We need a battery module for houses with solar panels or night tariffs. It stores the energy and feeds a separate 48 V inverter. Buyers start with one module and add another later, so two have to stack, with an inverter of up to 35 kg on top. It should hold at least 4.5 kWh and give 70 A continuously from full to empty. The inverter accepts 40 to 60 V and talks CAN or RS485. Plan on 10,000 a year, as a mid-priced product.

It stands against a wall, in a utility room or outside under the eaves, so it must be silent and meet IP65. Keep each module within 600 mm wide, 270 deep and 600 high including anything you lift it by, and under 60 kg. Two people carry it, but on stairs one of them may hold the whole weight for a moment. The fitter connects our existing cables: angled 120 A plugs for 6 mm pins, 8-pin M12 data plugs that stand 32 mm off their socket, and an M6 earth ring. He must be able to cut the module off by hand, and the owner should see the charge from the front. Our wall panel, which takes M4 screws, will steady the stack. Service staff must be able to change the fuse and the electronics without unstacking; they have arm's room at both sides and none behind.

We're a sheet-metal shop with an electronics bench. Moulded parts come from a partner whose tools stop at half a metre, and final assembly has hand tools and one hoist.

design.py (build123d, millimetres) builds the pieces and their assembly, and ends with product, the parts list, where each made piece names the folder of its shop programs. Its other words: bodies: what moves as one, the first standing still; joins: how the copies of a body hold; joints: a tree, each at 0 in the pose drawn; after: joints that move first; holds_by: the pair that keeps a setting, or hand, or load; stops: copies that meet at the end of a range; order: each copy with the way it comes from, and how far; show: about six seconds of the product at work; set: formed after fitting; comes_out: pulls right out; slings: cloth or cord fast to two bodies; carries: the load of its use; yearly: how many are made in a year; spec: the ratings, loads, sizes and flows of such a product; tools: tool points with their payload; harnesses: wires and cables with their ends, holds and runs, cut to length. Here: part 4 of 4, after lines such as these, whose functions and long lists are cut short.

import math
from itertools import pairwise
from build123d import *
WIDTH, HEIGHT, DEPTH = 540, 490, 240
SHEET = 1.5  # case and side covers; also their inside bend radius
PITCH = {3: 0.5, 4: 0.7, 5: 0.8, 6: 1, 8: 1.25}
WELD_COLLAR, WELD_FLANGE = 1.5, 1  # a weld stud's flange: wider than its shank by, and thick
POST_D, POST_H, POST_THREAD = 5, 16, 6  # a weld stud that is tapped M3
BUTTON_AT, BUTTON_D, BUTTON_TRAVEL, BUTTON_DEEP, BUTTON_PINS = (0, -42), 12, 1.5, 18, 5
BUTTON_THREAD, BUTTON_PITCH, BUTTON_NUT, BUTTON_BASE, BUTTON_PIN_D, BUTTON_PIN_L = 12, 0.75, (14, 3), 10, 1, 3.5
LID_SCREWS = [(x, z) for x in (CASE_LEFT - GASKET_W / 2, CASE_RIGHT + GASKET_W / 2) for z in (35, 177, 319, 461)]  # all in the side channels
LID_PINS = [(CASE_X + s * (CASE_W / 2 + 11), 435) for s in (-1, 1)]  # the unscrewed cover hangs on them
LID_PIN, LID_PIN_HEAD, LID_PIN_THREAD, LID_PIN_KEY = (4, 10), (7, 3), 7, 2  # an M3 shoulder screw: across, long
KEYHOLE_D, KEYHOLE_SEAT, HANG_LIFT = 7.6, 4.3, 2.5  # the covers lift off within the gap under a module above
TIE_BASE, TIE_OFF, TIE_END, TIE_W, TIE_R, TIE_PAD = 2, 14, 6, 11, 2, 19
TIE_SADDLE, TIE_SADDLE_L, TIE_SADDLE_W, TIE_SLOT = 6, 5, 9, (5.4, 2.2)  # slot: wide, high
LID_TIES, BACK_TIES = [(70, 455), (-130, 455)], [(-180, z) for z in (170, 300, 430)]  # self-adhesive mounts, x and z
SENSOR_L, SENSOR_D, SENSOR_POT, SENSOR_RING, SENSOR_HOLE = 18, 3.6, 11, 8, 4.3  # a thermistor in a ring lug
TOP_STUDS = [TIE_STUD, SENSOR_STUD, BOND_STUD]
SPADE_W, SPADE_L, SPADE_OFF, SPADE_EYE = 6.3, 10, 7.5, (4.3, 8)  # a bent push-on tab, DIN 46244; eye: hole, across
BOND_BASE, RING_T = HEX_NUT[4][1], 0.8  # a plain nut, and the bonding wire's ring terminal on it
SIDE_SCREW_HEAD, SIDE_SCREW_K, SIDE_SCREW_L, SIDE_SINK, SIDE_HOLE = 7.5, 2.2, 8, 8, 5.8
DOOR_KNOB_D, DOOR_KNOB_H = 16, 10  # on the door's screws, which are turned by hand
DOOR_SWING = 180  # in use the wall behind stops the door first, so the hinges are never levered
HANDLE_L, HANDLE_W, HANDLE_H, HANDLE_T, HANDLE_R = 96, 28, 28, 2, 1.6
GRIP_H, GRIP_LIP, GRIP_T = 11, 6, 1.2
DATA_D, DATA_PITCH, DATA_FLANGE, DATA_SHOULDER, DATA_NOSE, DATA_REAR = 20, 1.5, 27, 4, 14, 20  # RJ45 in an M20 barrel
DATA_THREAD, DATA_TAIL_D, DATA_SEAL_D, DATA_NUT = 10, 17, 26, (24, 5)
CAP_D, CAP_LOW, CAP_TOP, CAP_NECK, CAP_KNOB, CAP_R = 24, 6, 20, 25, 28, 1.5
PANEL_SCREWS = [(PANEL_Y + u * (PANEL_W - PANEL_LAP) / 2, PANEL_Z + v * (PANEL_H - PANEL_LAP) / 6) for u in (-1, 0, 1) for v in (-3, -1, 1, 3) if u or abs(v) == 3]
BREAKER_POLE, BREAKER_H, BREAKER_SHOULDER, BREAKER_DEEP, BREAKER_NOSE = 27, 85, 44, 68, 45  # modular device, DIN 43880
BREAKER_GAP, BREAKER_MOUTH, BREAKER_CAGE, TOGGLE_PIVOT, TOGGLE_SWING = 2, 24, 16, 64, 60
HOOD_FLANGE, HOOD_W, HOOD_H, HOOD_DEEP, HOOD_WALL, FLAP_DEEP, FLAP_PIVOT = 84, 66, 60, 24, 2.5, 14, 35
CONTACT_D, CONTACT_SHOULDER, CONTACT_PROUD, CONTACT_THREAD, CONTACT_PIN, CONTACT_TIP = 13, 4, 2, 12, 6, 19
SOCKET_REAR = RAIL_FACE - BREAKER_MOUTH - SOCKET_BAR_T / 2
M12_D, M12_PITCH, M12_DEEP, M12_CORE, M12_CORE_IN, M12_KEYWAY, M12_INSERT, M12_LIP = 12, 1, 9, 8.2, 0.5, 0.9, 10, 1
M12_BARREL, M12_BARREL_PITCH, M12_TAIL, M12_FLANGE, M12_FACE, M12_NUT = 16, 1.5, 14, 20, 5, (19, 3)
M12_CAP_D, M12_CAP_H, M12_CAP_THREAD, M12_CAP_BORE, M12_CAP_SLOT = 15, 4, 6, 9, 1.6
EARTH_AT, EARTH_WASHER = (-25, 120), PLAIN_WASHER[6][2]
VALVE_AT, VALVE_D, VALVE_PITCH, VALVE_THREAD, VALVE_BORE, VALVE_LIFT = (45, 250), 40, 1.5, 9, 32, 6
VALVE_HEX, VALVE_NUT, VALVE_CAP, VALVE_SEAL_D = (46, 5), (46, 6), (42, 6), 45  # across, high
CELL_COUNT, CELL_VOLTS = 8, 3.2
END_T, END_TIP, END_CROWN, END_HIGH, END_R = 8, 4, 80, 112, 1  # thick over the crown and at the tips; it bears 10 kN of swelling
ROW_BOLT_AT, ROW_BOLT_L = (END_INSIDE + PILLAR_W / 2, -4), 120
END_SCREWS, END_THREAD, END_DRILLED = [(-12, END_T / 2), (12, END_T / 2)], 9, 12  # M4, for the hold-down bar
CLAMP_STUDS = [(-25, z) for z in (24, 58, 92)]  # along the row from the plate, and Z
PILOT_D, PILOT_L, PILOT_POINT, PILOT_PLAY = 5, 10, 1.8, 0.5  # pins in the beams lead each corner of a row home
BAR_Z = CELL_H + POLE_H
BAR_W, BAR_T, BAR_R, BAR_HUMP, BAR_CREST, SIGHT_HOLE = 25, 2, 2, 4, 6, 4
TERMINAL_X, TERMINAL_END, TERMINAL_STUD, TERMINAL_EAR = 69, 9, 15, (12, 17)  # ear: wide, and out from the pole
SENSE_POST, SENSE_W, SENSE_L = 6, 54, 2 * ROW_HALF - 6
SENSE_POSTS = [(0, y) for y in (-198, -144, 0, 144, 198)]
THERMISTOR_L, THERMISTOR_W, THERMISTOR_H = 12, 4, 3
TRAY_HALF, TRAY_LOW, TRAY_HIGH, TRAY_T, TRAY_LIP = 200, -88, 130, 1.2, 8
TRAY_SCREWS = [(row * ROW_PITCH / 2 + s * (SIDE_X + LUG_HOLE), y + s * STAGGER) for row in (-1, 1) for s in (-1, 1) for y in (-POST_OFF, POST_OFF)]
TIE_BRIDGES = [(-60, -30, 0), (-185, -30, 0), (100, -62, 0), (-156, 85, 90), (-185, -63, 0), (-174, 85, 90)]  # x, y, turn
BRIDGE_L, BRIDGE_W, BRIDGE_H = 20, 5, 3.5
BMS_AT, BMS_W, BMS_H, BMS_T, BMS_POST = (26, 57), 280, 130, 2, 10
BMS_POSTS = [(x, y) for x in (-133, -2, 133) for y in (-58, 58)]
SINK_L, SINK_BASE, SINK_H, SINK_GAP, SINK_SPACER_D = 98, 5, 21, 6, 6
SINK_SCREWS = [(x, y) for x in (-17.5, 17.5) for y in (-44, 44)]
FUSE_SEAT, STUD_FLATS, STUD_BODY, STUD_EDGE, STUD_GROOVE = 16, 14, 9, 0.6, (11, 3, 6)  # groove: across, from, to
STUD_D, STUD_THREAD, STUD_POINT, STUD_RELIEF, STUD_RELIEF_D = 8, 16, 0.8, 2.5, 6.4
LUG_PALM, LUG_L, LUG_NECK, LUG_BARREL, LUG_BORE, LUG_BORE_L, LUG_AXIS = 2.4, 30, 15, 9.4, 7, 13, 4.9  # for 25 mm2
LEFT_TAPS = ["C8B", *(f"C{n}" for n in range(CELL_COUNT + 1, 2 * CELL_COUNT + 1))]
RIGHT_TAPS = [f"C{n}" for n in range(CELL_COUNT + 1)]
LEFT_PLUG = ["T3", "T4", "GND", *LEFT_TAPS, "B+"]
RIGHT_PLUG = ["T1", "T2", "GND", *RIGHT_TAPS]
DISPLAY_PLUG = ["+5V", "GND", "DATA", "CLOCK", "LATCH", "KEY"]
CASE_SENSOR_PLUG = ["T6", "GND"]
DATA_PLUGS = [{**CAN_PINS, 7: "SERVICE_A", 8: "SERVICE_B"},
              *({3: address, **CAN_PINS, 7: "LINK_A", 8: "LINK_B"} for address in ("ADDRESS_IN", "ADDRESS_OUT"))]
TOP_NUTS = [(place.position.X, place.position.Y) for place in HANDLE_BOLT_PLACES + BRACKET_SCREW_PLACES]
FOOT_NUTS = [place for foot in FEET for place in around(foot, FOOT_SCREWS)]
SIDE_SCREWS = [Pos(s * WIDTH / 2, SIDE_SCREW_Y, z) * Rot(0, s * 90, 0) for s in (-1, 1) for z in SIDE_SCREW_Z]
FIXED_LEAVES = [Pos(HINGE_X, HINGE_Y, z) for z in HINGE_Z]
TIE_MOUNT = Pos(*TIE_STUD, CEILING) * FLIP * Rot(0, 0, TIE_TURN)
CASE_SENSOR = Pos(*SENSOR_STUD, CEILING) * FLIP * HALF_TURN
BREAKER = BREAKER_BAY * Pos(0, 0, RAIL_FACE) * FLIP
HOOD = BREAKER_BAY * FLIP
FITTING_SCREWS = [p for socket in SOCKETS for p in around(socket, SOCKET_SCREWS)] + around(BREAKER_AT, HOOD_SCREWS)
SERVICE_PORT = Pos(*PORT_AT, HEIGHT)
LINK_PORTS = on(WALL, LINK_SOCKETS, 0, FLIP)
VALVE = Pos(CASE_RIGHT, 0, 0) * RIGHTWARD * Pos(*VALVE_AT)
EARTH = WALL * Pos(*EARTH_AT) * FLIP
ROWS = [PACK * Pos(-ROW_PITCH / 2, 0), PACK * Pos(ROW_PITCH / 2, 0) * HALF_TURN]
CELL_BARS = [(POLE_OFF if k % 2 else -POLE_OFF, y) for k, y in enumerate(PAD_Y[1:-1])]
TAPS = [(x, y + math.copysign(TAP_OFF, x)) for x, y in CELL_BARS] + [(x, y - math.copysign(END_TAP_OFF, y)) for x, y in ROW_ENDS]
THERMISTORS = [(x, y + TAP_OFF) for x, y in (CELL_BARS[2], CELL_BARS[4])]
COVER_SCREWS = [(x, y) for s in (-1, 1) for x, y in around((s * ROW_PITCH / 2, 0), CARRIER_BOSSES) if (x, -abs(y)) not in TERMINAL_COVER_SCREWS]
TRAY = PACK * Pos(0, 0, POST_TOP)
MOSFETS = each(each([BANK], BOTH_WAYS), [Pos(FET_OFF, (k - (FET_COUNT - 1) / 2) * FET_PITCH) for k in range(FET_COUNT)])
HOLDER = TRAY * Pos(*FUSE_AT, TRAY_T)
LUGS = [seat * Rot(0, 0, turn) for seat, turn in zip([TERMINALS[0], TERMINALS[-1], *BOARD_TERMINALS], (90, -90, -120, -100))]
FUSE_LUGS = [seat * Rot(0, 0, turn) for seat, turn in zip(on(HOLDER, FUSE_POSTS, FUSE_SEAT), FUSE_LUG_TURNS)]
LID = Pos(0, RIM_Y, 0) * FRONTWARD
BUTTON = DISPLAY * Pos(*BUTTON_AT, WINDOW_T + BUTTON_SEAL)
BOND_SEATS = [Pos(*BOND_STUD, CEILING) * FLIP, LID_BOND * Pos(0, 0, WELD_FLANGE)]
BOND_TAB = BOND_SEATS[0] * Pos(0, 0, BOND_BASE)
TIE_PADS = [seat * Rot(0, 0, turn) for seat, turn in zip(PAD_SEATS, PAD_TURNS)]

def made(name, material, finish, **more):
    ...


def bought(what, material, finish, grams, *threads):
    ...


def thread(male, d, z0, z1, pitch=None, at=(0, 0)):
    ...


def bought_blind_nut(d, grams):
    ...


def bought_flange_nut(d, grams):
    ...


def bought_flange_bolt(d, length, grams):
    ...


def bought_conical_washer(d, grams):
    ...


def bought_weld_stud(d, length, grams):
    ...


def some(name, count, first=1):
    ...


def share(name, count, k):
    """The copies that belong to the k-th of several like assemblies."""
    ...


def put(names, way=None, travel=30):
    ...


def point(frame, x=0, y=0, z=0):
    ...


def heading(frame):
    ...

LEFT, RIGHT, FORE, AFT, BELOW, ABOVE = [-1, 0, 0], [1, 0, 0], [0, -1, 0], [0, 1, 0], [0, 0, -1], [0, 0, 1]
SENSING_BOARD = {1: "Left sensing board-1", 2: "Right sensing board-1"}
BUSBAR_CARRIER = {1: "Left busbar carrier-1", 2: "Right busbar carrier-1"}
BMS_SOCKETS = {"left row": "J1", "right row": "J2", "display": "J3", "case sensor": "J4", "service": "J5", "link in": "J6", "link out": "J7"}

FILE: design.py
def row_steps(k):
    """Row k is stacked, pressed between its end plates and tied. Only then, at its final pitch, is it lined below and wired."""
    onward, backward, plus_x, minus_x = (ABOVE, BELOW, RIGHT, LEFT) if k == 1 else (BELOW, ABOVE, LEFT, RIGHT)
    pads, first, second, a_side = share("Cell pad", CELL_COUNT + 1, k), 2 * k - 1, 2 * k, len(CLAMP_STUDS)
    steps = [put(pads[0])]
    for cell, poles, pad in zip(share("Cell", CELL_COUNT, k), share("Cell poles", CELL_COUNT, k), pads[1:]):
        steps += [put([cell, poles], onward), put(pad, onward)]
    for n, way in ((first, onward), (second, backward)):
        studs, (one, other) = share("Clamp stud", 2 * a_side, n), (minus_x, plus_x) if n == first else (plus_x, minus_x)
        steps += [put(f"End liner-{n}", way),
                  {"group": f"end plate {n}", "steps": [put(f"End plate-{n}"), put(studs[:a_side], one), put(studs[a_side:], other)]},
                  put(f"@end plate {n}", way, 50)]
    for n, way in ((first, plus_x), (second, minus_x)):
        steps += [put(f"Side liner-{n}", FORE, 130),
                  {"group": f"side plate {n}", "steps": [put(f"Side plate-{n}"), put(share("Post nut", 2, n), AFT)]},
                  put(f"@side plate {n}", way),
                  put(share("Clamp nut", 2 * a_side, n)[:a_side] + share("Clamp nut", 2 * a_side, first + second - n)[a_side:], way)]
    steps += [put(f"Base liner-{k}", AFT), put(BUSBAR_CARRIER[k], FORE)]
    for n in (first, second):
        steps += [{"group": f"terminal {n}", "steps": [put(f"Terminal bar-{n}"), put(f"Terminal stud-{n}", AFT)]}, put(f"@terminal {n}", FORE)]
    return steps + [
        put(share("Cell bar", len(CELL_BARS), k), FORE), put(share("Hold down spacer", 2 * len(END_SCREWS), k), FORE),
        {"group": f"hold down {k}", "steps": [put(f"Hold down bar-{k}"), put(share("Sensing standoff", len(SENSE_POSTS), k), AFT)]},
        put(f"@hold down {k}", FORE), put(share("Hold down screw", 2 * len(END_SCREWS), k), FORE),
        put(SENSING_BOARD[k], FORE), put(share("Sensing screw", len(SENSE_POSTS), k), FORE),
        put(share("Sense tab", len(TAPS), k), FORE), put(share("Thermistor", len(THERMISTORS), k), FORE),
        put(f"Row cover-{k}", FORE, 60), put(share("Row cover screw", len(COVER_SCREWS) // 2, k), FORE, 60)]


def row_joins(k):
    cells, poles, pads = share("Cell", CELL_COUNT, k), share("Cell poles", CELL_COUNT, k), share("Cell pad", CELL_COUNT + 1, k)
    bars, ends, tabs = share("Cell bar", len(CELL_BARS), k), share("Terminal bar", 2, k), share("Sense tab", len(TAPS), k)
    return [
        # Pads and base liners are self-adhesive; the side plates' beads clamp the side liners.
        *[[cell, pad, "glue"] for cell, pair in zip(cells, pairwise(pads)) for pad in pair],
        *[[liner, pad, "glue"] for liner, pad in zip(share("End liner", 2, k), (pads[-1], pads[0]))],
        *[[f"Base liner-{k}", cell, "glue"] for cell in cells],
        # Bars and sense tabs are laser welded.
        *[[bar, pole, "weld"] for bar, pair in zip(bars, pairwise(poles)) for pole in pair],
        [ends[0], poles[0], "weld"], [ends[1], poles[-1], "weld"],
        *[[tab, bar, "weld"] for tab, bar in zip(tabs, bars + ends)],
        *[[tab, SENSING_BOARD[k], "solder"] for tab in tabs],
        *[[sensor, bar, "glue"] for sensor, bar in zip(share("Thermistor", 2, k), (bars[2], bars[4]))]]


def pressed(name, count, *sheets):
    """Self-clinching parts, so many in each sheet."""
    return [[copy, sheet, "press"] for k, sheet in enumerate(sheets, 1) for copy in share(name, count, k)]


def lug_end(copy):
    place = LUG_COPIES[copy]
    return {"on": copy, "by": "lead", "at": point(place, LUG_L, 0, LUG_AXIS), "out": heading(place)}


def breaker_end(side):
    return {"on": "Breaker terminals-1", "by": "ferrule", "at": point(BREAKER, side * BREAKER_POLE / 2, 2 - BREAKER_H / 2, BREAKER_MOUTH), "out": BELOW}


def later(place, step):
    """An end or tie that is closed at a later step than its harness is laid."""
    return {**place, "after": step}


def tray_tie(k, bundle=9.2):
    x, y, turn = TIE_BRIDGES[k]
    return {"tie": "BMS tray-1", "at": point(TRAY, x, y, TRAY_T + BRIDGE_H + bundle / 2), "along": heading(TRAY * Rot(0, 0, turn + 180))}


def top_tie(bundle):
    return {"tie": "Tie mount-1", "at": point(TIE_MOUNT, TIE_OFF, 0, TIE_SADDLE + bundle / 2), "along": heading(TIE_MOUNT * Rot(0, 0, 90))}


def pad_tie(k, bundle):
    return {"tie": f"Tie pad-{k + 1}", "at": point(TIE_PADS[k], z=TIE_SADDLE + bundle / 2), "along": heading(TIE_PADS[k] * Rot(0, 0, 90))}


def bms_end(socket):
    return {"board": "BMS board-1", "ref": BMS_SOCKETS[socket]}


def pin_to_pin(nets, gauge, start="a", end="b", amps=0.1):
    """A wire for each net of a plug, to the same pin at the other end."""
    pins = nets.items() if isinstance(nets, dict) else enumerate(nets, 1)
    return [[net, f"{start}.{pin}", f"{end}.{pin}", f"{gauge} {WIRE_COLOURS.get(net, 'white')}", amps] for pin, net in pins]


def signal_lead(name, after, start, end, nets, gauge, run, cover, holds=None, **laying):
    return {"name": name, "after": after, "ends": {"a": start, "b": end}, "holds": holds or {},
            "runs": [{"via": ["a", *run, "b"], "cover": cover, **laying}], "wires": pin_to_pin(nets, gauge)}


def thermistor_leads(k, plug):
    return [signal_lead(f"Thermistor lead {net}", copy,
                        {"on": copy, "by": "lead", "at": point(ROWS[k - 1], x + THERMISTOR_L / 2, y, BAR_Z + BAR_T + THERMISTOR_H / 2), "out": heading(ROWS[k - 1])},
                        {"board": SENSING_BOARD[k], "ref": socket}, [net, "GND"], "AWG30", [24], "bonded")
            for copy, (x, y), socket, net in zip(share("Thermistor", 2, k), THERMISTORS, ("J2", "J3"), plug)]


def data_harness():
    """The link leads run up the back wall, away from the main leads, and meet the service lead under the top."""
    ports = {"service": ("Data socket-1", SERVICE_PORT * Pos(0, 0, -DATA_REAR), [150, "t1"], 65),  # socket, its tail, the way to a tie, the length to the plug
             "link in": ("Link insert-1", LINK_PORTS[0] * Pos(0, 0, -M12_TAIL), [135, "b1"], 80),
             "link out": ("Link insert-2", LINK_PORTS[1] * Pos(0, 0, -M12_TAIL), [110, "b1"], 95)}
    holds = {"b1": pad_tie(2, 5), "b2": pad_tie(3, 5), "b3": pad_tie(4, 5), "t1": top_tie(6), "t2": later(tray_tie(3, 6), "BMS screw-1")}
    ends, runs, wires = {}, [{"via": ["b1", 135, "b2", 135, "b3", 190, "t1", 150, "t2"], "cover": "braid"}], []
    for (port, (socket, tail, near, far)), nets in zip(ports.items(), DATA_PLUGS):
        ends[port] = {"on": socket, "by": "lead", "at": point(tail), "out": heading(tail * Rot(0, 90, 0))}
        ends[f"{port} plug"] = {**later(bms_end(port), "BMS screw-1"), "keyed": "by the length of its branch"}
        runs += [{"via": via, "cover": "twisted"} for via in ([port, *near], ["t2", far, f"{port} plug"])]
        wires += pin_to_pin(nets, "AWG26", port, f"{port} plug")
    return {"name": "Data harness", "after": "Link socket nut-2", "ends": ends, "holds": holds, "runs": runs, "wires": wires}


def main_lead(name, after, net, colour, start, end, run, holds=None):
    return {"name": name, "after": after, "ends": {"a": start, "b": end}, "holds": holds or {}, "runs": [["a", *run, "b"]],
            "wires": [[net, "a.1", "b.1", f"25 mm2 {colour} silicone", AMPS]]}


def breaker_lead(name, net, colour, lug, side, run, ties):
    """It is clamped in the breaker on the bench, goes in with the panel, and is then tied and bolted at the front."""
    holds = {f"t{n}": later(tray_tie(k), "Lug nut-1") for n, k in enumerate(ties, 1)}
    return main_lead(name, "Socket bar-1", net, colour, later(lug_end(lug), "Lug nut-1"), breaker_end(side), run, holds)


VOLTS, AMPS = 2 * CELL_COUNT * CELL_VOLTS, 80
WHITE = "#ececec paint"
WIRE_COLOURS = {"GND": "black", "BUS_GND": "green", "B+": "red", "+5V": "red", "CAN_H": "blue", "LINK_A": "orange", "SERVICE_A": "orange",
                "LINK_B": "brown", "SERVICE_B": "brown", **dict.fromkeys(LEFT_TAPS + RIGHT_TAPS, "yellow")}
CELL_UNIT = "prismatic cell 3.2 V 100 Ah, 160 x 50 x 116"
BREAKER_UNIT = "circuit breaker 2-pole 125 A 250 V DC 10 kA, for a 35 mm rail"
HOOD_UNIT = "hinged breaker window for three modules, IP67, with snap catch"
PLUS_UNIT, MINUS_UNIT = (f"battery panel socket 120 A 1000 V, 6 mm pin, M6, IP67, keyed {pole}" for pole in ("positive", "negative"))
DATA_UNIT = "sealed RJ45 panel socket M20, IP67, with leads"
CAP_UNIT = "screw cap M20 x 1.5 with face seal, IP67"
LINK_UNIT = "circular panel socket M12 A, 8 pins, front mount M16 x 1.5, 30 V 2 A, IP67, with leads"
LINK_CAP_UNIT = "screw plug M12 x 1 with sealing ring, IP67"
VALVE_UNIT = "battery pressure relief valve M40 x 1.5, spring loaded, opens at 4 kPa, with breathing membrane, IP67"
BUTTON_UNIT = "panel push button 12 mm, momentary, flush, 2 A, IP67, board pins"
HINGE_UNIT = "butt hinge 40 x 40 x 1.1, stainless steel, 2 holes a leaf"
SCREW_OUT = 360 * math.ceil(SIDE_SCREW_L / PITCH[4])
CAP_OUT = 360 * math.ceil((DATA_NOSE - CAP_LOW) / DATA_PITCH)
DOOR_SCREWS = [f"door screw {k}" for k in (1, 2, 3)]
UNSCREWED = dict.fromkeys(DOOR_SCREWS, SCREW_OUT)
DOOR_OPEN, FLAP_OPEN = 90, 100
BOND_LOOP = [point(LID, -185, 330, 12), point(LID, -160, 200, 24), point(LID, -135, 330, 34)]  # both loops hang in the pan, clear of the gasket
DISPLAY_LOOP = [point(LID, 70, 400, 40), point(LID, -20, 260, 24), point(LID, -110, 270, 6)]
LID_PADS, BACK_PADS = some("Tie pad", len(LID_TIES)), some("Tie pad", len(BACK_TIES), len(LID_TIES) + 1)
LUG_COPIES = dict(zip(some("Cable lug", len(LUGS)) + some("Fuse lug", len(FUSE_LUGS)), LUGS + FUSE_LUGS))

product = {
    "name": "Stackable home battery module, 5.12 kWh",
    "yearly": 10000,
    "pieces": {
        **made("Case shell", "steel DC01", WHITE),
        **made("Connector wall", "steel DC01", WHITE),
        **made("Connector panel", "steel DC01", WHITE),
        **made("Panel gasket", "foam", "black rubber"),  # closed-cell EPDM
        **made("Right wall", "steel DC01", WHITE),
        **made("Case frame", "steel DC01", WHITE),
        **made("Mounting beam", "steel DC01", WHITE),
        **made("Support column", "steel DC01", WHITE),
        **made("Top beam", "mild steel S235", WHITE),
        **made("Base rail", "steel DC01", WHITE),
        **made("Foot", "PA6-GF30", "black plastic"),
        **made("Handle bridge", "mild steel S235", WHITE),
        **made("Handle grip", "steel DC01", WHITE),
        **made("Handle doubler", "mild steel S235", WHITE),
        **made("Top bracket", "mild steel S235", WHITE),
        **made("Cable door", "steel DC01", WHITE),
        **made("Side cover", "steel DC01", WHITE),
        **made("Front cover", "steel DC01", WHITE),
        **made("Cover frame", "steel DC01", WHITE),
        **made("Cover gasket", "foam", "black rubber"),  # closed-cell EPDM
        **made("Display window", "PC", "#1c1c1c plastic"),
        **made("Light guide", "PC", "clear"),
        **made("Display board", "FR4", "green plastic"),
        **made("Breaker bracket", "galvanised steel DX51D", "zinc steel"),
        **made("Breaker rail", "galvanised steel DX51D", "zinc steel"),
        **made("Socket bar", "copper ETP", "tin"),
        **made("Socket cover", "PC V0", "clear"),
        **made("Cell pad", "foam", "dark grey rubber"),  # EVA
        **made("End liner", "PC V0", "black plastic"),
        **made("Side liner", "PC V0", "black plastic"),
        **made("Base liner", "PC V0", "black plastic"),
        **made("End plate", "aluminium 6061-T6", "aluminium", threads=[thread(False, 4, END_HIGH, END_HIGH - END_THREAD, at=p) for p in END_SCREWS]),
        **made("Side plate", "galvanised steel DX51D", "zinc steel"),
        **made("Hold down bar", "galvanised steel DX51D", "zinc steel"),
        **made("Left busbar carrier", "PC-ABS V0", "black plastic"),
        **made("Right busbar carrier", "PC-ABS V0", "black plastic"),
        **made("Cell bar", "aluminium 1350", "aluminium"),
        **made("Terminal bar", "aluminium 6101-T6", "nickel"),  # plated, as copper is bolted to it
        **made("Row link", "copper ETP", "tin"),
        **made("Sense tab", "nickel alloy 200", "nickel"),
        **made("Left sensing board", "FR4", "green plastic"),
        **made("Right sensing board", "FR4", "green plastic"),
        **made("Row cover", "PC V0", "clear"),
        **made("Terminal cover", "PC V0", "clear"),
        **made("BMS tray", "galvanised steel DX51D", "zinc steel"),
        **made("BMS board", "FR4", "green plastic"),
        **made("Board bar", "copper ETP", "tin"),
        **made("Drain bar", "copper ETP", "tin"),
        **made("Thermal pad", "silicone", "grey rubber"),  # ceramic-filled gap pad
        **made("Heat sink", "aluminium 6063-T6", "black anodised aluminium", threads=[thread(False, 3, 0, SINK_BASE, at=p) for p in SINK_SCREWS]),
        **made("Fuse holder", "PBT-GF30 V0", "black plastic"),
        **made("Fuse cover", "PC V0", "clear"),
        **made("Fuse stud", "brass C360", "tin", threads=[thread(True, STUD_D, STUD_RELIEF, STUD_THREAD)]),

        "Cell": bought(CELL_UNIT, "aluminium case, blue film", "blue plastic", 1947.7),
        "Cell poles": bought(CELL_UNIT, "aluminium", "aluminium", 2.8),
        "Link sleeve": bought("heat-shrink sleeve 18/6, adhesive lined", "PE", "orange plastic", 0.6),
        "Lug sleeve": bought("heat-shrink sleeve 12/4, adhesive lined", "PE", "black plastic", 0.3),
        "Thermistor": bought("NTC thermistor 10k, potted, with leads", "epoxy", "black plastic", 0.5),
        "Case sensor": bought("NTC thermistor 10k in an M4 ring lug, with leads", "copper", "tin", 1.2),
        "MOSFET": bought("MOSFET N-channel 100 V 2 milliohm, TO-263, 0.5 W", "epoxy", "black plastic", 1.5),
        "Fuse": bought("strip fuse 125 A 80 V DC 10 kA, M8 at 50.8", "copper, ceramic body", "tin", 25),
        "Cable lug": bought("tube cable lug 25 mm2 M6, tinned copper", "copper", "tin", 10),
        "Fuse lug": bought("tube cable lug 25 mm2 M8, tinned copper", "copper", "tin", 11),
        "Breaker": bought(BREAKER_UNIT, "PA6-GF30 V0", "light grey plastic", 260),
        "Breaker terminals": bought(BREAKER_UNIT, "brass", "tin", 50),
        "Breaker toggle": bought(BREAKER_UNIT, "PA6-GF30 V0", "blue plastic", 5),
        "Breaker hood": bought(HOOD_UNIT, "PC V0", "dark grey plastic", 26),
        "Breaker flap": bought(HOOD_UNIT, "PC V0", "clear", 21),
        "Hood seal": bought("flat gasket of the breaker window", "foam", "black rubber", 0.8),  # closed-cell EPDM
        "Positive socket": bought(PLUS_UNIT, "PA6-GF30 V0", "orange plastic", 11),
        "Positive contact": bought(PLUS_UNIT, "copper", "silver", 30, thread(False, 6, -SOCKET_REAR, CONTACT_THREAD - SOCKET_REAR)),
        "Negative socket": bought(MINUS_UNIT, "PA6-GF30 V0", "black plastic", 11),
        "Negative contact": bought(MINUS_UNIT, "copper", "silver", 30, thread(False, 6, -SOCKET_REAR, CONTACT_THREAD - SOCKET_REAR)),
        "Socket seal": bought("flat gasket for a 32 mm square flange", "silicone", "black rubber", 1),
        "Socket plug": bought("blanking plug for a battery panel socket", "silicone", "black rubber", 1.3),
        "Data socket": bought(DATA_UNIT, "PA6 V0", "black plastic", 14, thread(True, DATA_D, 0, -DATA_THREAD, DATA_PITCH), thread(True, DATA_D, CAP_LOW, DATA_NOSE, DATA_PITCH)),
        "Data socket seal": bought("flat sealing ring M20", "silicone", "black rubber", 0.3),
        "Data socket nut": bought("lock nut M20 x 1.5, nylon", "PA6", "black plastic", 1.2, thread(False, DATA_D, 0, DATA_NUT[1], DATA_PITCH)),
        "Port cap": bought(CAP_UNIT, "PA6", "black plastic", 4, thread(False, DATA_D, CAP_LOW, DATA_NOSE, DATA_PITCH)),
        "Cap seal": bought(CAP_UNIT, "silicone", "black rubber", 0.2),
        "Cap tether": bought("tether strap for an M20 cap", "TPE", "black rubber", 0.8),
        "Link socket": bought(LINK_UNIT, "nickel brass", "nickel", 17, thread(True, M12_BARREL, 0, -M12_TAIL, M12_BARREL_PITCH), thread(False, M12_D, M12_FACE, M12_FACE - M12_DEEP, M12_PITCH)),
        "Link insert": bought(LINK_UNIT, "PA6 V0", "black plastic", 3),
        "Link socket seal": bought("flat sealing ring M16", "silicone", "black rubber", 0.2),
        "Link socket nut": bought("lock nut M16 x 1.5", "nickel brass", "nickel", 2.8, thread(False, M12_BARREL, 0, M12_NUT[1], M12_BARREL_PITCH)),
        "Link cap": bought(LINK_CAP_UNIT, "PA6", "black plastic", 1.1, thread(True, M12_D, 0, -M12_CAP_THREAD, M12_PITCH)),
        "Link cap seal": bought(LINK_CAP_UNIT, "silicone", "black rubber", 0.1),
        "Relief valve": bought(VALVE_UNIT, "aluminium", "black anodised aluminium", 24, thread(True, VALVE_D, 0, -VALVE_THREAD, VALVE_PITCH)),
        "Relief cap": bought(VALVE_UNIT, "aluminium", "black anodised aluminium", 18),
        "Relief seal": bought("flat sealing ring M40", "silicone", "black rubber", 0.5),
        "Relief nut": bought("lock nut M40 x 1.5", "nickel brass", "nickel", 26, thread(False, VALVE_D, 0, VALVE_NUT[1], VALVE_PITCH)),
        "Button body": bought(BUTTON_UNIT, "stainless steel 304", "stainless steel", 5, thread(True, BUTTON_D, 0, -BUTTON_THREAD, BUTTON_PITCH)),
        "Button": bought(BUTTON_UNIT, "stainless steel 304", "#1c1c1c paint", 0.8),
        "Button seal": bought("flat sealing ring 12 x 14 x 0.5", "silicone", "black rubber", 0.02),
        "Button nut": bought("panel nut M12 x 0.75", "nickel brass", "nickel", 1.1, thread(False, BUTTON_D, 0, BUTTON_NUT[1], BUTTON_PITCH)),
        "Hinge fixed leaf": bought(HINGE_UNIT, "stainless steel 304", "stainless steel", 9.7),
        "Hinge moving leaf": bought(HINGE_UNIT, "stainless steel 304", "stainless steel", 7.6),
        "Hinge rivet": {**bought("blind rivet 3.2 x 6, dome, stainless steel, grip 1.5 to 3.5", "stainless steel 304", "stainless steel", 0.6), "set": True},
        "Bond tab": bought("push-on tab 6.3 x 0.8 for an M4 stud, bent 90 degrees, tinned brass, DIN 46244", "brass", "tin", 0.8),
        "Tie mount": bought("screw-on cable tie mount M4, nylon", "PA6", "white plastic", 0.8),
        "Tie pad": bought("self-adhesive cable tie mount 19 x 19, nylon", "PA6", "white plastic", 0.9),

        **dict.fromkeys(("Fitting nut", "Lid pin nut"), bought_blind_nut(3, 0.9)),
        **dict.fromkeys(("Lid nut", "Panel nut"), bought_blind_nut(4, 1.5)),
        "Top nut": bought_blind_nut(5, 2),
        "Lid pin": bought("shoulder screw 4 x 10, M3, stainless steel", "stainless steel 304", "stainless steel", 2.2, thread(True, 3, -3 * PITCH[3], -LID_PIN_THREAD)),
        "Pilot pin": bought(f"self-clinching pilot pin {PILOT_D} x {PILOT_L}, tapered end, stainless steel", "stainless steel 304", "stainless steel", 1.4),
        **dict.fromkeys(("Tie mount nut", "Sensor nut", "Bond nut", "Breaker nut"), bought_flange_nut(4, 1.4)),
        "Clamp nut": bought_flange_nut(5, 2.1),
        "Earth nut": bought_flange_nut(6, 3.8),
        **dict.fromkeys(("Link washer", "Lug washer", "Socket washer"), bought_conical_washer(6, 1.4)),
        "Fuse washer": bought_conical_washer(8, 3.1),
        "Handle bolt": bought_flange_bolt(5, 10, 4.2),
        **dict.fromkeys(("Breaker stud", "Bond stud"), bought_weld_stud(4, 12, 1.1)),
        "Earth stud": bought_weld_stud(6, 16, 3.2),
        **dict.fromkeys(("Display post", "Socket cover post"), bought(
            f"tapped weld stud M3, {POST_D} x {POST_H}, ISO 13918 IT", "mild steel S235", "copper plated steel", 2.2, thread(False, 3, POST_H, POST_H - POST_THREAD))),
        "Side screw": bought("countersunk screw M4 x 8, cross recess, DIN 965, black stainless", "stainless steel 304", "blackened steel", 1, thread(True, 4, -2, -SIDE_SCREW_L)),
        "Door screw": bought("knurled knob screw M4 x 8, knob 16 x 10, stainless steel", "stainless steel 304", "stainless steel", 15.4, thread(True, 4, -2, -SIDE_SCREW_L)),
        "Gasket spacer": bought("round spacer 4.3 x 7 x 3.5, stainless steel", "stainless steel 304", "stainless steel", 0.7),
        "Panel spacer": bought("round spacer 4.3 x 7 x 2, stainless steel", "stainless steel 304", "stainless steel", 0.4),
        "Hold down spacer": bought("round spacer 4.3 x 8 x 12, aluminium", "aluminium", "aluminium", 1.2),
        "Sink spacer": bought("spacer sleeve M3 x 6, nylon", "PA6", "white plastic", 0.1),
        **dict.fromkeys(("Frame nut", "Foot nut", "Rail nut", "Post nut", "Holder nut"), {"bought": "CLINCH M4"}),
        "Beam nut": {"bought": "CLINCH M6"},
        "Top stud": {"bought": "STUD M4x12", "finish": WHITE},
        "Hinge stud": {"bought": "STUD M3x8", "finish": WHITE},
        "Clamp stud": {"bought": "STUD M5x12"},
        **dict.fromkeys(("Terminal stud", "Board stud"), {"bought": f"STUD M6x{TERMINAL_STUD}"}),
        "Sensing standoff": {"bought": f"STANDOFF M3x{SENSE_POST}"},
        "BMS standoff": {"bought": f"STANDOFF M3x{BMS_POST}"},
        "Hinge nut": {"bought": "ISO10511 M3"},
        "Bond base nut": {"bought": "ISO4032 M4"},
        **dict.fromkeys(("Link nut", "Lug nut"), {"bought": "ISO4032 M6"}),
        "Fuse nut": {"bought": "ISO4032 M8"},
        "Socket bolt": {"bought": "ISO4017 M6x12"},
        "Earth washer": {"bought": "ISO7089 M6"},
        "Row bolt": {"bought": f"ISO4762 M6x{ROW_BOLT_L}"},
        # The screws that press the gaskets are A2-70, as rain falls into both side channels
        "Lid screw": {"bought": "ISO4762 M4x12", "finish": "stainless steel"},
        "Panel screw": {"bought": "ISO4762 M4x10", "finish": "stainless steel"},
        "Fitting screw": {"bought": "ISO4762 M3x10", "finish": "stainless steel"},
        "Bracket screw": {"bought": "ISO7045 M5x10"},
        **dict.fromkeys(("Foot screw", "Rail screw", "Tray screw", "Holder screw"), {"bought": "ISO7045 M4x8"}),
        "Hold down screw": {"bought": "ISO7045 M4x20"},
        **dict.fromkeys(("Display screw", "Sensing screw", "BMS screw", "Socket cover screw"), {"bought": "ISO7045 M3x6"}),
        "Sink screw": {"bought": "ISO7045 M3x16"},
        **dict.fromkeys(("Row cover screw", "Terminal cover screw", "Fuse cover screw"), {"bought": "TAPPING 2.9x9.5"}),
    },
    "bodies": {
        "case": ["Case shell-1"],
        "door": ["Cable door-1", *some("Hinge moving leaf", 2), *some("Hinge stud", 4), *some("Hinge nut", 4)],
        **{name: [f"Door screw-{k}"] for k, name in enumerate(DOOR_SCREWS, 1)},
        "flap": ["Breaker flap-1"],
        "toggle": ["Breaker toggle-1"],
        "button": ["Button-1"],
        "cap": ["Port cap-1", "Cap seal-1"],
        "relief": ["Relief cap-1"],
    },
    "joins": [
        # Tub and lid are laser seam welded; at every seam an edge is pushed against a face, so no bend's tolerance opens it.
        # Brims, laps, columns and grips are spot welded, the plain legs of beams and rails laser welded; studs are stud welded.
        # Top beam and doubler are laser welded: along their backs, round each nut, and at their ends.
        *[[a, b, "weld"] for a in ("Connector wall-1", "Right wall-1") for b in ("Case shell-1", "Case frame-1")],
        ["Case frame-1", "Case shell-1", "weld"], ["Cover frame-1", "Front cover-1", "weld"],
        *[[piece, "Case shell-1", "weld"] for piece in (*some("Mounting beam", 2), *some("Base rail", 2), "Top beam-1", "Handle doubler-1")],
        *[["Handle doubler-1", piece, "weld"] for piece in ("Right wall-1", "Case frame-1", "Top beam-1")],
        ["Top beam-1", "Connector wall-1", "weld"], ["Base rail-1", "Connector wall-1", "weld"], ["Base rail-2", "Right wall-1", "weld"],
        *[[piece, "Connector wall-1", "weld"] for piece in (*some("Support column", 2), "Earth stud-1")],
        *[[stud, "Connector panel-1", "weld"] for stud in (*some("Breaker stud", 4), *some("Socket cover post", 2))],
        *[[stud, "Front cover-1", "weld"] for stud in (*some("Display post", 4), "Bond stud-1")],
        *[[f"Handle grip-{k}", f"Handle bridge-{k}", "weld"] for k in (1, 2)],
        *pressed("Top nut", len(TOP_NUTS), "Case shell-1"), *pressed("Top stud", len(TOP_STUDS), "Case shell-1"), *pressed("Foot nut", len(FOOT_NUTS), *some("Base rail", 2)),
        *pressed("Panel nut", len(PANEL_SCREWS), "Connector wall-1"), *pressed("Fitting nut", len(FITTING_SCREWS), "Connector panel-1"), *pressed("Frame nut", 6, "Case frame-1"),
        *pressed("Beam nut", 4, *some("Mounting beam", 2)), *pressed("Pilot pin", 4, *some("Mounting beam", 2)),
        *pressed("Lid nut", len(LID_SCREWS), "Cover frame-1"), *pressed("Lid pin nut", len(LID_PINS), "Cover frame-1"),
        *pressed("Hinge stud", 4, "Cable door-1"), *pressed("Rail nut", 2, "Breaker rail-1"),
        *pressed("Clamp stud", 2 * len(CLAMP_STUDS), *some("End plate", 4)), *pressed("Post nut", 2, *some("Side plate", 4)),
        *pressed("Terminal stud", 1, *some("Terminal bar", 4)), *pressed("Board stud", 1, *some("Board bar", 2)),
        *pressed("Sensing standoff", len(SENSE_POSTS), *some("Hold down bar", 2)),
        *pressed("BMS standoff", len(BMS_POSTS), "BMS tray-1"), *pressed("Holder nut", 2, "BMS tray-1"),
        *pressed("Socket plug", 1, *some("Negative socket", 2), *some("Positive socket", 2)),
        *row_joins(1), *row_joins(2), ["Link sleeve-1", "Row link-1", "glue"],
        *[[sleeve, lug, "glue"] for sleeve, lug in zip(some("Lug sleeve", len(LUG_COPIES)), LUG_COPIES)],
        *[[pad, "Front cover-1", "glue"] for pad in LID_PADS], *[[pad, "Case shell-1", "glue"] for pad in BACK_PADS],
        *[[piece, "BMS board-1", "solder"] for piece in (*some("MOSFET", len(MOSFETS)), *some("Board bar", 2), "Drain bar-1")],
        *[[pad, "Heat sink-1", "glue"] for pad in some("Thermal pad", 2)],
        *[["Fuse holder-1", stud, "overmould"] for stud in some("Fuse stud", 2)],
        ["Cover gasket-1", "Cover frame-1", "glue"], ["Panel gasket-1", "Connector panel-1", "glue"],
        ["Display window-1", "Front cover-1", "glue"], ["Light guide-1", "Front cover-1", "glue"], ["Button body-1", "Display board-1", "solder"],
    ],
    "joints": [
        *[{"name": name, "type": "screw", "on": "case", "moves": name, "at": point(place), "axis": LEFT, "pitch": PITCH[4], "range": [0, SCREW_OUT], "comes_out": True}
          for name, place in zip(DOOR_SCREWS, SIDE_SCREWS)],
        {"name": "door", "type": "hinge", "on": "case", "moves": "door", "at": point(FIXED_LEAVES[1]), "axis": BELOW, "range": [0, DOOR_SWING], "after": UNSCREWED, "holds_by": "hand"},
        {"name": "flap", "type": "hinge", "on": "case", "moves": "flap", "at": point(HOOD, 0, FLAP_PIVOT, HOOD_DEEP), "axis": AFT, "range": [0, FLAP_OPEN],
         "after": {**UNSCREWED, "door": DOOR_OPEN}, "holds_by": ["Breaker hood-1", "Breaker flap-1"]},
        {"name": "toggle", "type": "hinge", "on": "case", "moves": "toggle", "at": point(BREAKER, z=TOGGLE_PIVOT), "axis": AFT, "range": [0, TOGGLE_SWING],
         "after": {**UNSCREWED, "door": DOOR_OPEN, "flap": FLAP_OPEN}, "holds_by": ["Breaker-1", "Breaker toggle-1"]},
        {"name": "button", "type": "slide", "on": "case", "moves": "button", "at": point(BUTTON), "axis": AFT, "range": [0, BUTTON_TRAVEL]},
        {"name": "cap", "type": "screw", "on": "case", "moves": "cap", "at": point(SERVICE_PORT, z=DATA_NOSE), "axis": ABOVE, "pitch": DATA_PITCH, "range": [0, CAP_OUT], "comes_out": True},
        {"name": "relief", "type": "slide", "on": "case", "moves": "relief", "at": point(VALVE), "axis": RIGHT, "range": [0, VALVE_LIFT], "holds_by": "load"},
    ],
    "stops": [
        {"joint": "door", "at": 0, "between": ["Cable door-1", "Case frame-1"]},
        {"joint": "door", "at": DOOR_SWING, "between": ["Cable door-1", "Hinge fixed leaf-2"]},
    ],
    "slings": [["Cap tether-1", "case", "cap"]],
    "order": [
        # Case weldment
        put("Case shell-1"), put(some("Top nut", len(TOP_NUTS)), BELOW), put(some("Top stud", len(TOP_STUDS)), ABOVE),
        put("Handle doubler-1", BELOW), put("Top beam-1", BELOW),
        *[step for k in (1, 2) for step in (
            {"group": f"beam {k}", "steps": [put(f"Mounting beam-{k}"), put(share("Beam nut", 4, k) + share("Pilot pin", 4, k), AFT)]}, put(f"@beam {k}", FORE, 200))],
        {"group": "wall", "steps": [put("Connector wall-1"), put(some("Panel nut", len(PANEL_SCREWS)), RIGHT), put(some("Support column", 2), RIGHT), put("Earth stud-1", LEFT)]},
        {"put": ["@wall"], "path": [[0, -2 * SHEET, 0], [-80, 0, 0]]}, {"put": ["Right wall-1"], "path": [[0, -2 * SHEET, 0], [40, 0, 0]]},
        *[step for k in (1, 2) for step in ({"group": f"base {k}", "steps": [put(f"Base rail-{k}"), put(share("Foot nut", len(FOOT_NUTS), k), ABOVE, 60)]}, put(f"@base {k}", BELOW))],
        {"group": "frame", "steps": [put("Case frame-1"), put(some("Frame nut", 3), RIGHT), put(some("Frame nut", 3, 4), LEFT)]},
        put("@frame", FORE),
        put(some("Foot", 4), BELOW), put(some("Foot screw", 2 * len(FOOT_NUTS)), BELOW), put(BACK_PADS, FORE),
        put(["Tie mount-1", "Case sensor-1", "Bond base nut-1"], BELOW), put("Bond tab-1", BELOW), put(["Tie mount nut-1", "Sensor nut-1", "Bond nut-1"], BELOW),
        # Data ports, relief valve and earth
        put("Data socket seal-1", ABOVE), put("Data socket-1", ABOVE, 80), put("Data socket nut-1", BELOW), put("Cap tether-1", ABOVE), put(["Port cap-1", "Cap seal-1"], ABOVE),
        *[step for k in (1, 2) for step in (
            put(f"Link socket seal-{k}", LEFT), put([f"Link socket-{k}", f"Link insert-{k}"], LEFT, 80), put(f"Link socket nut-{k}", RIGHT),
            put([f"Link cap-{k}", f"Link cap seal-{k}"], LEFT))],
        put("Relief seal-1", RIGHT), put(["Relief valve-1", "Relief cap-1"], RIGHT), put("Relief nut-1", LEFT), put("Earth washer-1", LEFT), put("Earth nut-1", LEFT),
        # Cell rows, each under its cover
        *[step for k in (1, 2) for step in ({"group": f"row {k}", "steps": row_steps(k)}, put(f"@row {k}", FORE, 200))],
        put(some("Row bolt", 8), FORE, 200),
        # Connector panel: all of its 80 A joints are made on the bench
        {"group": "panel", "steps": [
            put("Connector panel-1"), put(some("Fitting nut", len(FITTING_SCREWS)), RIGHT), put(some("Breaker stud", 4) + some("Socket cover post", 2), RIGHT),
            put(some("Socket seal", 4), LEFT),
            *[put([f"{pole} socket-{k}", f"{pole} contact-{k}"], LEFT, 80) for pole in ("Negative", "Positive") for k in (1, 2)],
            put(some("Fitting screw", 16), LEFT), put(some("Socket plug", 4), LEFT),
            {"group": "breaker", "steps": [
                put("Breaker rail-1"), put(some("Rail nut", 2), LEFT), put(["Breaker-1", "Breaker terminals-1", "Breaker toggle-1"], FORE, 70),
                put(some("Socket bar", 2), ABOVE), put("Breaker bracket-1", RIGHT, 70), put(some("Rail screw", 2), RIGHT)]},
            put("@breaker", RIGHT, 60), put(some("Breaker nut", 4), RIGHT, 80), put(some("Socket washer", 4), RIGHT), put(some("Socket bolt", 4), RIGHT),
            put("Socket cover-1", RIGHT), put(some("Socket cover screw", 2), RIGHT),
            put("Hood seal-1", LEFT, 60), put(["Breaker hood-1", "Breaker flap-1"], LEFT, 60), put(some("Fitting screw", 4, 17), LEFT),
            put("Panel gasket-1", RIGHT, 80), put(some("Panel spacer", len(PANEL_SCREWS)), RIGHT)]},
        put("@panel", LEFT, 120), put(some("Panel screw", len(PANEL_SCREWS)), LEFT),
        # Management tray and main leads, with the string still open at the fuse and at the row link
        {"group": "tray", "steps": [put("BMS tray-1"), put(some("BMS standoff", len(BMS_POSTS)), AFT), put(some("Holder nut", 2), AFT)]},
        put("@tray", FORE), put(some("Tray screw", len(TRAY_SCREWS)), FORE),
        {"group": "holder", "steps": [put(some("Fuse stud", 2)), put("Fuse holder-1", AFT)]},
        put("@holder", FORE), put(some("Holder screw", 2), FORE),
        {"group": "bms", "steps": [
            put("BMS board-1"), put([*some("MOSFET", len(MOSFETS)), "Drain bar-1"], FORE),
            *[step for k in (1, 2) for step in ({"group": f"board bar {k}", "steps": [put(f"Board bar-{k}"), put(f"Board stud-{k}", AFT)]}, put(f"@board bar {k}", FORE))],
            put(some("Sink spacer", 4), FORE),
            {"group": "sink", "steps": [put("Heat sink-1"), put(some("Thermal pad", 2), AFT)]}, put("@sink", FORE), put(some("Sink screw", 4), AFT)]},
        put("@bms", FORE), put(some("BMS screw", len(BMS_POSTS)), FORE),
        *[step for k, (lug, place) in enumerate(LUG_COPIES.items(), 1) for step in (
            {"group": f"lug {k}", "steps": [put(lug), put(f"Lug sleeve-{k}", heading(place))]}, put(f"@lug {k}", FORE, 60))],
        put(some("Lug washer", 4), FORE, 60), put(some("Lug nut", 4), FORE, 60),
        put("Terminal cover-1", FORE, 60), put(share("Terminal cover screw", 2, 1), FORE, 60),
        put("Fuse-1", FORE), put(some("Fuse washer", 2), FORE, 60), put(some("Fuse nut", 2), FORE, 60),
        put("Fuse cover-1", FORE, 60), put(some("Fuse cover screw", 2), FORE, 60),
        # The row link closes the string last, and the sensing leads follow it; for service they come out first
        {"group": "link", "steps": [put("Row link-1"), put("Link sleeve-1", LEFT, 60)]},
        put("@link", FORE, 60), put(some("Link washer", 2), FORE, 60), put(some("Link nut", 2), FORE, 60),
        put("Terminal cover-2", FORE, 60), put(share("Terminal cover screw", 2, 2), FORE, 60),
        # Front cover: it stands before the case while its two leads are plugged, and then hangs on its pins
        {"group": "lid", "steps": [
            put("Front cover-1"), put([*some("Display post", 4), "Bond stud-1"], AFT, 70),
            {"group": "lid frame", "steps": [put("Cover frame-1"), put(some("Lid nut", len(LID_SCREWS)) + some("Lid pin nut", 2), FORE)]}, put("@lid frame", AFT, 40),
            put("Display window-1", FORE), put("Button seal-1", FORE), put(["Button body-1", "Button-1"], FORE),
            put("Button nut-1", AFT, 70), put("Light guide-1", AFT, 70),
            put("Display board-1", AFT, 70), put([*some("Display screw", 4), *LID_PADS, "Bond base nut-2"], AFT, 70), put("Bond nut-2", AFT, 70),
            put("Cover gasket-1", AFT), put(some("Gasket spacer", len(LID_SCREWS)) + some("Lid pin", 2), AFT)]},
        {"put": ["@lid"], "path": [[0, -2, 0], [0, 0, HANG_LIFT], [0, -60, 0]]}, put(some("Lid screw", len(LID_SCREWS)), AFT, 190),
        # Side covers, handles and brackets
        {"put": ["Side cover-1"], "path": [[0, 0, HANG_LIFT], [30, 0, 0]]}, put(some("Side screw", 3), RIGHT),
        {"group": "door", "steps": [
            put("Cable door-1"), put(some("Hinge stud", 4), LEFT),
            *[put([f"Hinge fixed leaf-{k}", f"Hinge moving leaf-{k}"], RIGHT) for k in (1, 2)], put(some("Hinge nut", 4), RIGHT)]},
        put("@door", LEFT), put(some("Hinge rivet", 4), AFT), put(some("Door screw", 3), LEFT),
        put(some("Top bracket", 2), ABOVE), put(some("Bracket screw", 4), ABOVE),
        *[step for k in (1, 2) for step in ({"group": f"handle {k}", "steps": [put(f"Handle bridge-{k}"), put(f"Handle grip-{k}", ABOVE)]}, put(f"@handle {k}", ABOVE))],
        put(some("Handle bolt", 4), ABOVE, 50),
    ],

    # Supply: sixteen cells in series, 51.2 V (40 to 58.4), 80 A out and 50 A in, floating against the earthed case.
    # Plus: left row, lead, 125 A fuse, lead, rear breaker pole, socket bar, two sockets.
    # Minus: right row, lead, shunt and MOSFETs of the BMS, lead, front breaker pole, socket bar, two sockets.
    # The BMS lives on the cells, through a 1 A fuse on the left sensing board; each cell tap has a 1 A fuse of its own.
    # It feeds the display with 5 V, and the data ports with an isolated 5 V.
    # Its inputs: nine taps and two thermistors a row by the sensing leads, the case sensor by its own lead, the button by the display lead.
    # Each bolted joint of the 80 A path is plated and kept tight by a conical washer: M6 at 5 N m, the brass M8 at 6.
    "harnesses": [
        main_lead("Cell plus lead", "Lug nut-1", "B+", "orange", lug_end("Cable lug-1"), lug_end("Fuse lug-2"), [92]),
        main_lead("Cell minus lead", "Lug nut-1", "B-", "black", lug_end("Cable lug-2"), lug_end("Cable lug-4"),
                  [150, point(TRAY, 36, TRAY_LOW - 15, 14), "t1", 63], {"t1": tray_tie(2)}),
        breaker_lead("Breaker plus lead", "P+", "orange", "Fuse lug-1", -1, [49, "t1", 175], [4]),
        breaker_lead("Breaker minus lead", "P-", "black", "Cable lug-3", 1, [97, "t1", 126, "t2", 200], [0, 1]),
        # The cover's two leads reach to the floor from the upper module of a stack, and both unplug at the case. Ties take the pull off the boards.
        {"name": "Cover bond", "after": "Bond base nut-2",
         "ends": {"case": later({"on": "Bond tab-1", "by": "spade 6.3", "at": point(BOND_TAB, SPADE_OFF - RING_T / 2, 0, SPADE_L), "out": BELOW}, "@lid"),
                  "cover": {"on": "Bond stud-1", "by": "ring M4", "at": point(BOND_SEATS[1], z=BOND_BASE), "out": LEFT, "row": AFT}},
         "holds": {"t1": pad_tie(1, 4.2)}, "runs": [["case", 560, *BOND_LOOP, "t1", 43, "cover"]],
         "wires": [["PE", "case.1", "cover.1", "4 mm2 green-yellow"]]},
        *thermistor_leads(1, LEFT_PLUG), *thermistor_leads(2, RIGHT_PLUG),
        signal_lead("Left sensing lead", "Terminal cover screw-4", {"board": SENSING_BOARD[1], "ref": "J1"}, bms_end("left row"), LEFT_PLUG, "AWG24", [90], "braid"),
        signal_lead("Right sensing lead", "Terminal cover screw-4", {"board": SENSING_BOARD[2], "ref": "J1"}, bms_end("right row"), RIGHT_PLUG, "AWG24", [150], "braid"),
        signal_lead("Display lead", "Display screw-1", {"board": "Display board-1", "ref": "J1"}, later(bms_end("display"), "@lid"), DISPLAY_PLUG, "AWG26",
                    [200, point(LID, -45, 420, 38), point(LID, 0, 465, 42), point(LID, 55, 472, 48), "t1", 470, *DISPLAY_LOOP,
                     "t2", 200, point(LID, -100, 385, 20), point(LID, -40, 355, 36)], "braid",
                    {"t1": pad_tie(0, 3.5), "t2": later(tray_tie(5, 3.5), "@lid")}),
        signal_lead("Case sensor lead", "Sensor nut-1",
                    {"on": "Case sensor-1", "by": "lead", "at": point(CASE_SENSOR, SENSOR_L, 0, SENSOR_D / 2), "out": heading(CASE_SENSOR)},
                    later(bms_end("case sensor"), "Terminal cover screw-4"), CASE_SENSOR_PLUG, "AWG26", [150], "sleeve"),
        data_harness(),
    ],
    "show": [
        {"move": UNSCREWED, "seconds": 0.8},
        {"move": {"door": DOOR_OPEN}, "seconds": 1.3},
        {"move": {"flap": FLAP_OPEN, "cap": CAP_OUT}, "seconds": 0.9},
        {"move": {"toggle": TOGGLE_SWING}, "seconds": 0.4},
        {"move": {"flap": 0, "cap": 0}, "seconds": 0.7},
        {"move": {"door": 0}, "seconds": 1},
        {"move": {**dict.fromkeys(DOOR_SCREWS, 0), "button": BUTTON_TRAVEL}, "seconds": 0.5},
        {"move": {"button": 0}, "seconds": 0.2},
        {"light": True, "seconds": 1},
    ],
    "carries": [{"on": ["Case shell-1"], "newtons": 1000}],  # a second module and the inverter; their feet stand over the side walls, and a wall panel steadies them
    "spec": {
        "size": [WIDTH + DOOR_KNOB_H, DEPTH, HEIGHT + HANDLE_H + GRIP_H],
        "grams": 54000,
        "volts": VOLTS, "amps": AMPS, "ka": 4, "watts_lost": 80, "ip": "IP65",  # fault current and loss are estimates
        "loads": [{"on": grip, "newtons": 1177, "way": ABOVE} for grip in some("Handle grip", 2)],  # proof load: on each, twice the 60 kg that a module may weigh
        "mates": [["Breaker rail-1", "DIN rail"], ["Breaker-1", "DIN foot"], ["Fuse-1", "strip fuse 50.8"],
                  ["Fuse stud-1", "strip holder 50.8", point(HOLDER, z=FUSE_SEAT), FORE], ["Fuse stud-1", "stud M8"],
                  ["Earth washer-1", "stud M6", point(EARTH, z=WELD_FLANGE + EARTH_WASHER), LEFT],
                  ["Terminal stud-1", "stud M6"], ["Cable lug-1", "lug M6"], ["Fuse lug-1", "lug M8"],
                  ["Connector wall-1", "gland hole M16", point(LINK_PORTS[0]), LEFT], ["Case shell-1", "gland hole M20", point(SERVICE_PORT), ABOVE],
                  ["Right wall-1", "gland hole M40", point(VALVE), RIGHT]],
        "swap": {"pull": ABOVE, "grip": "Handle grip-1", "live": False, "tools": True},
    },
}
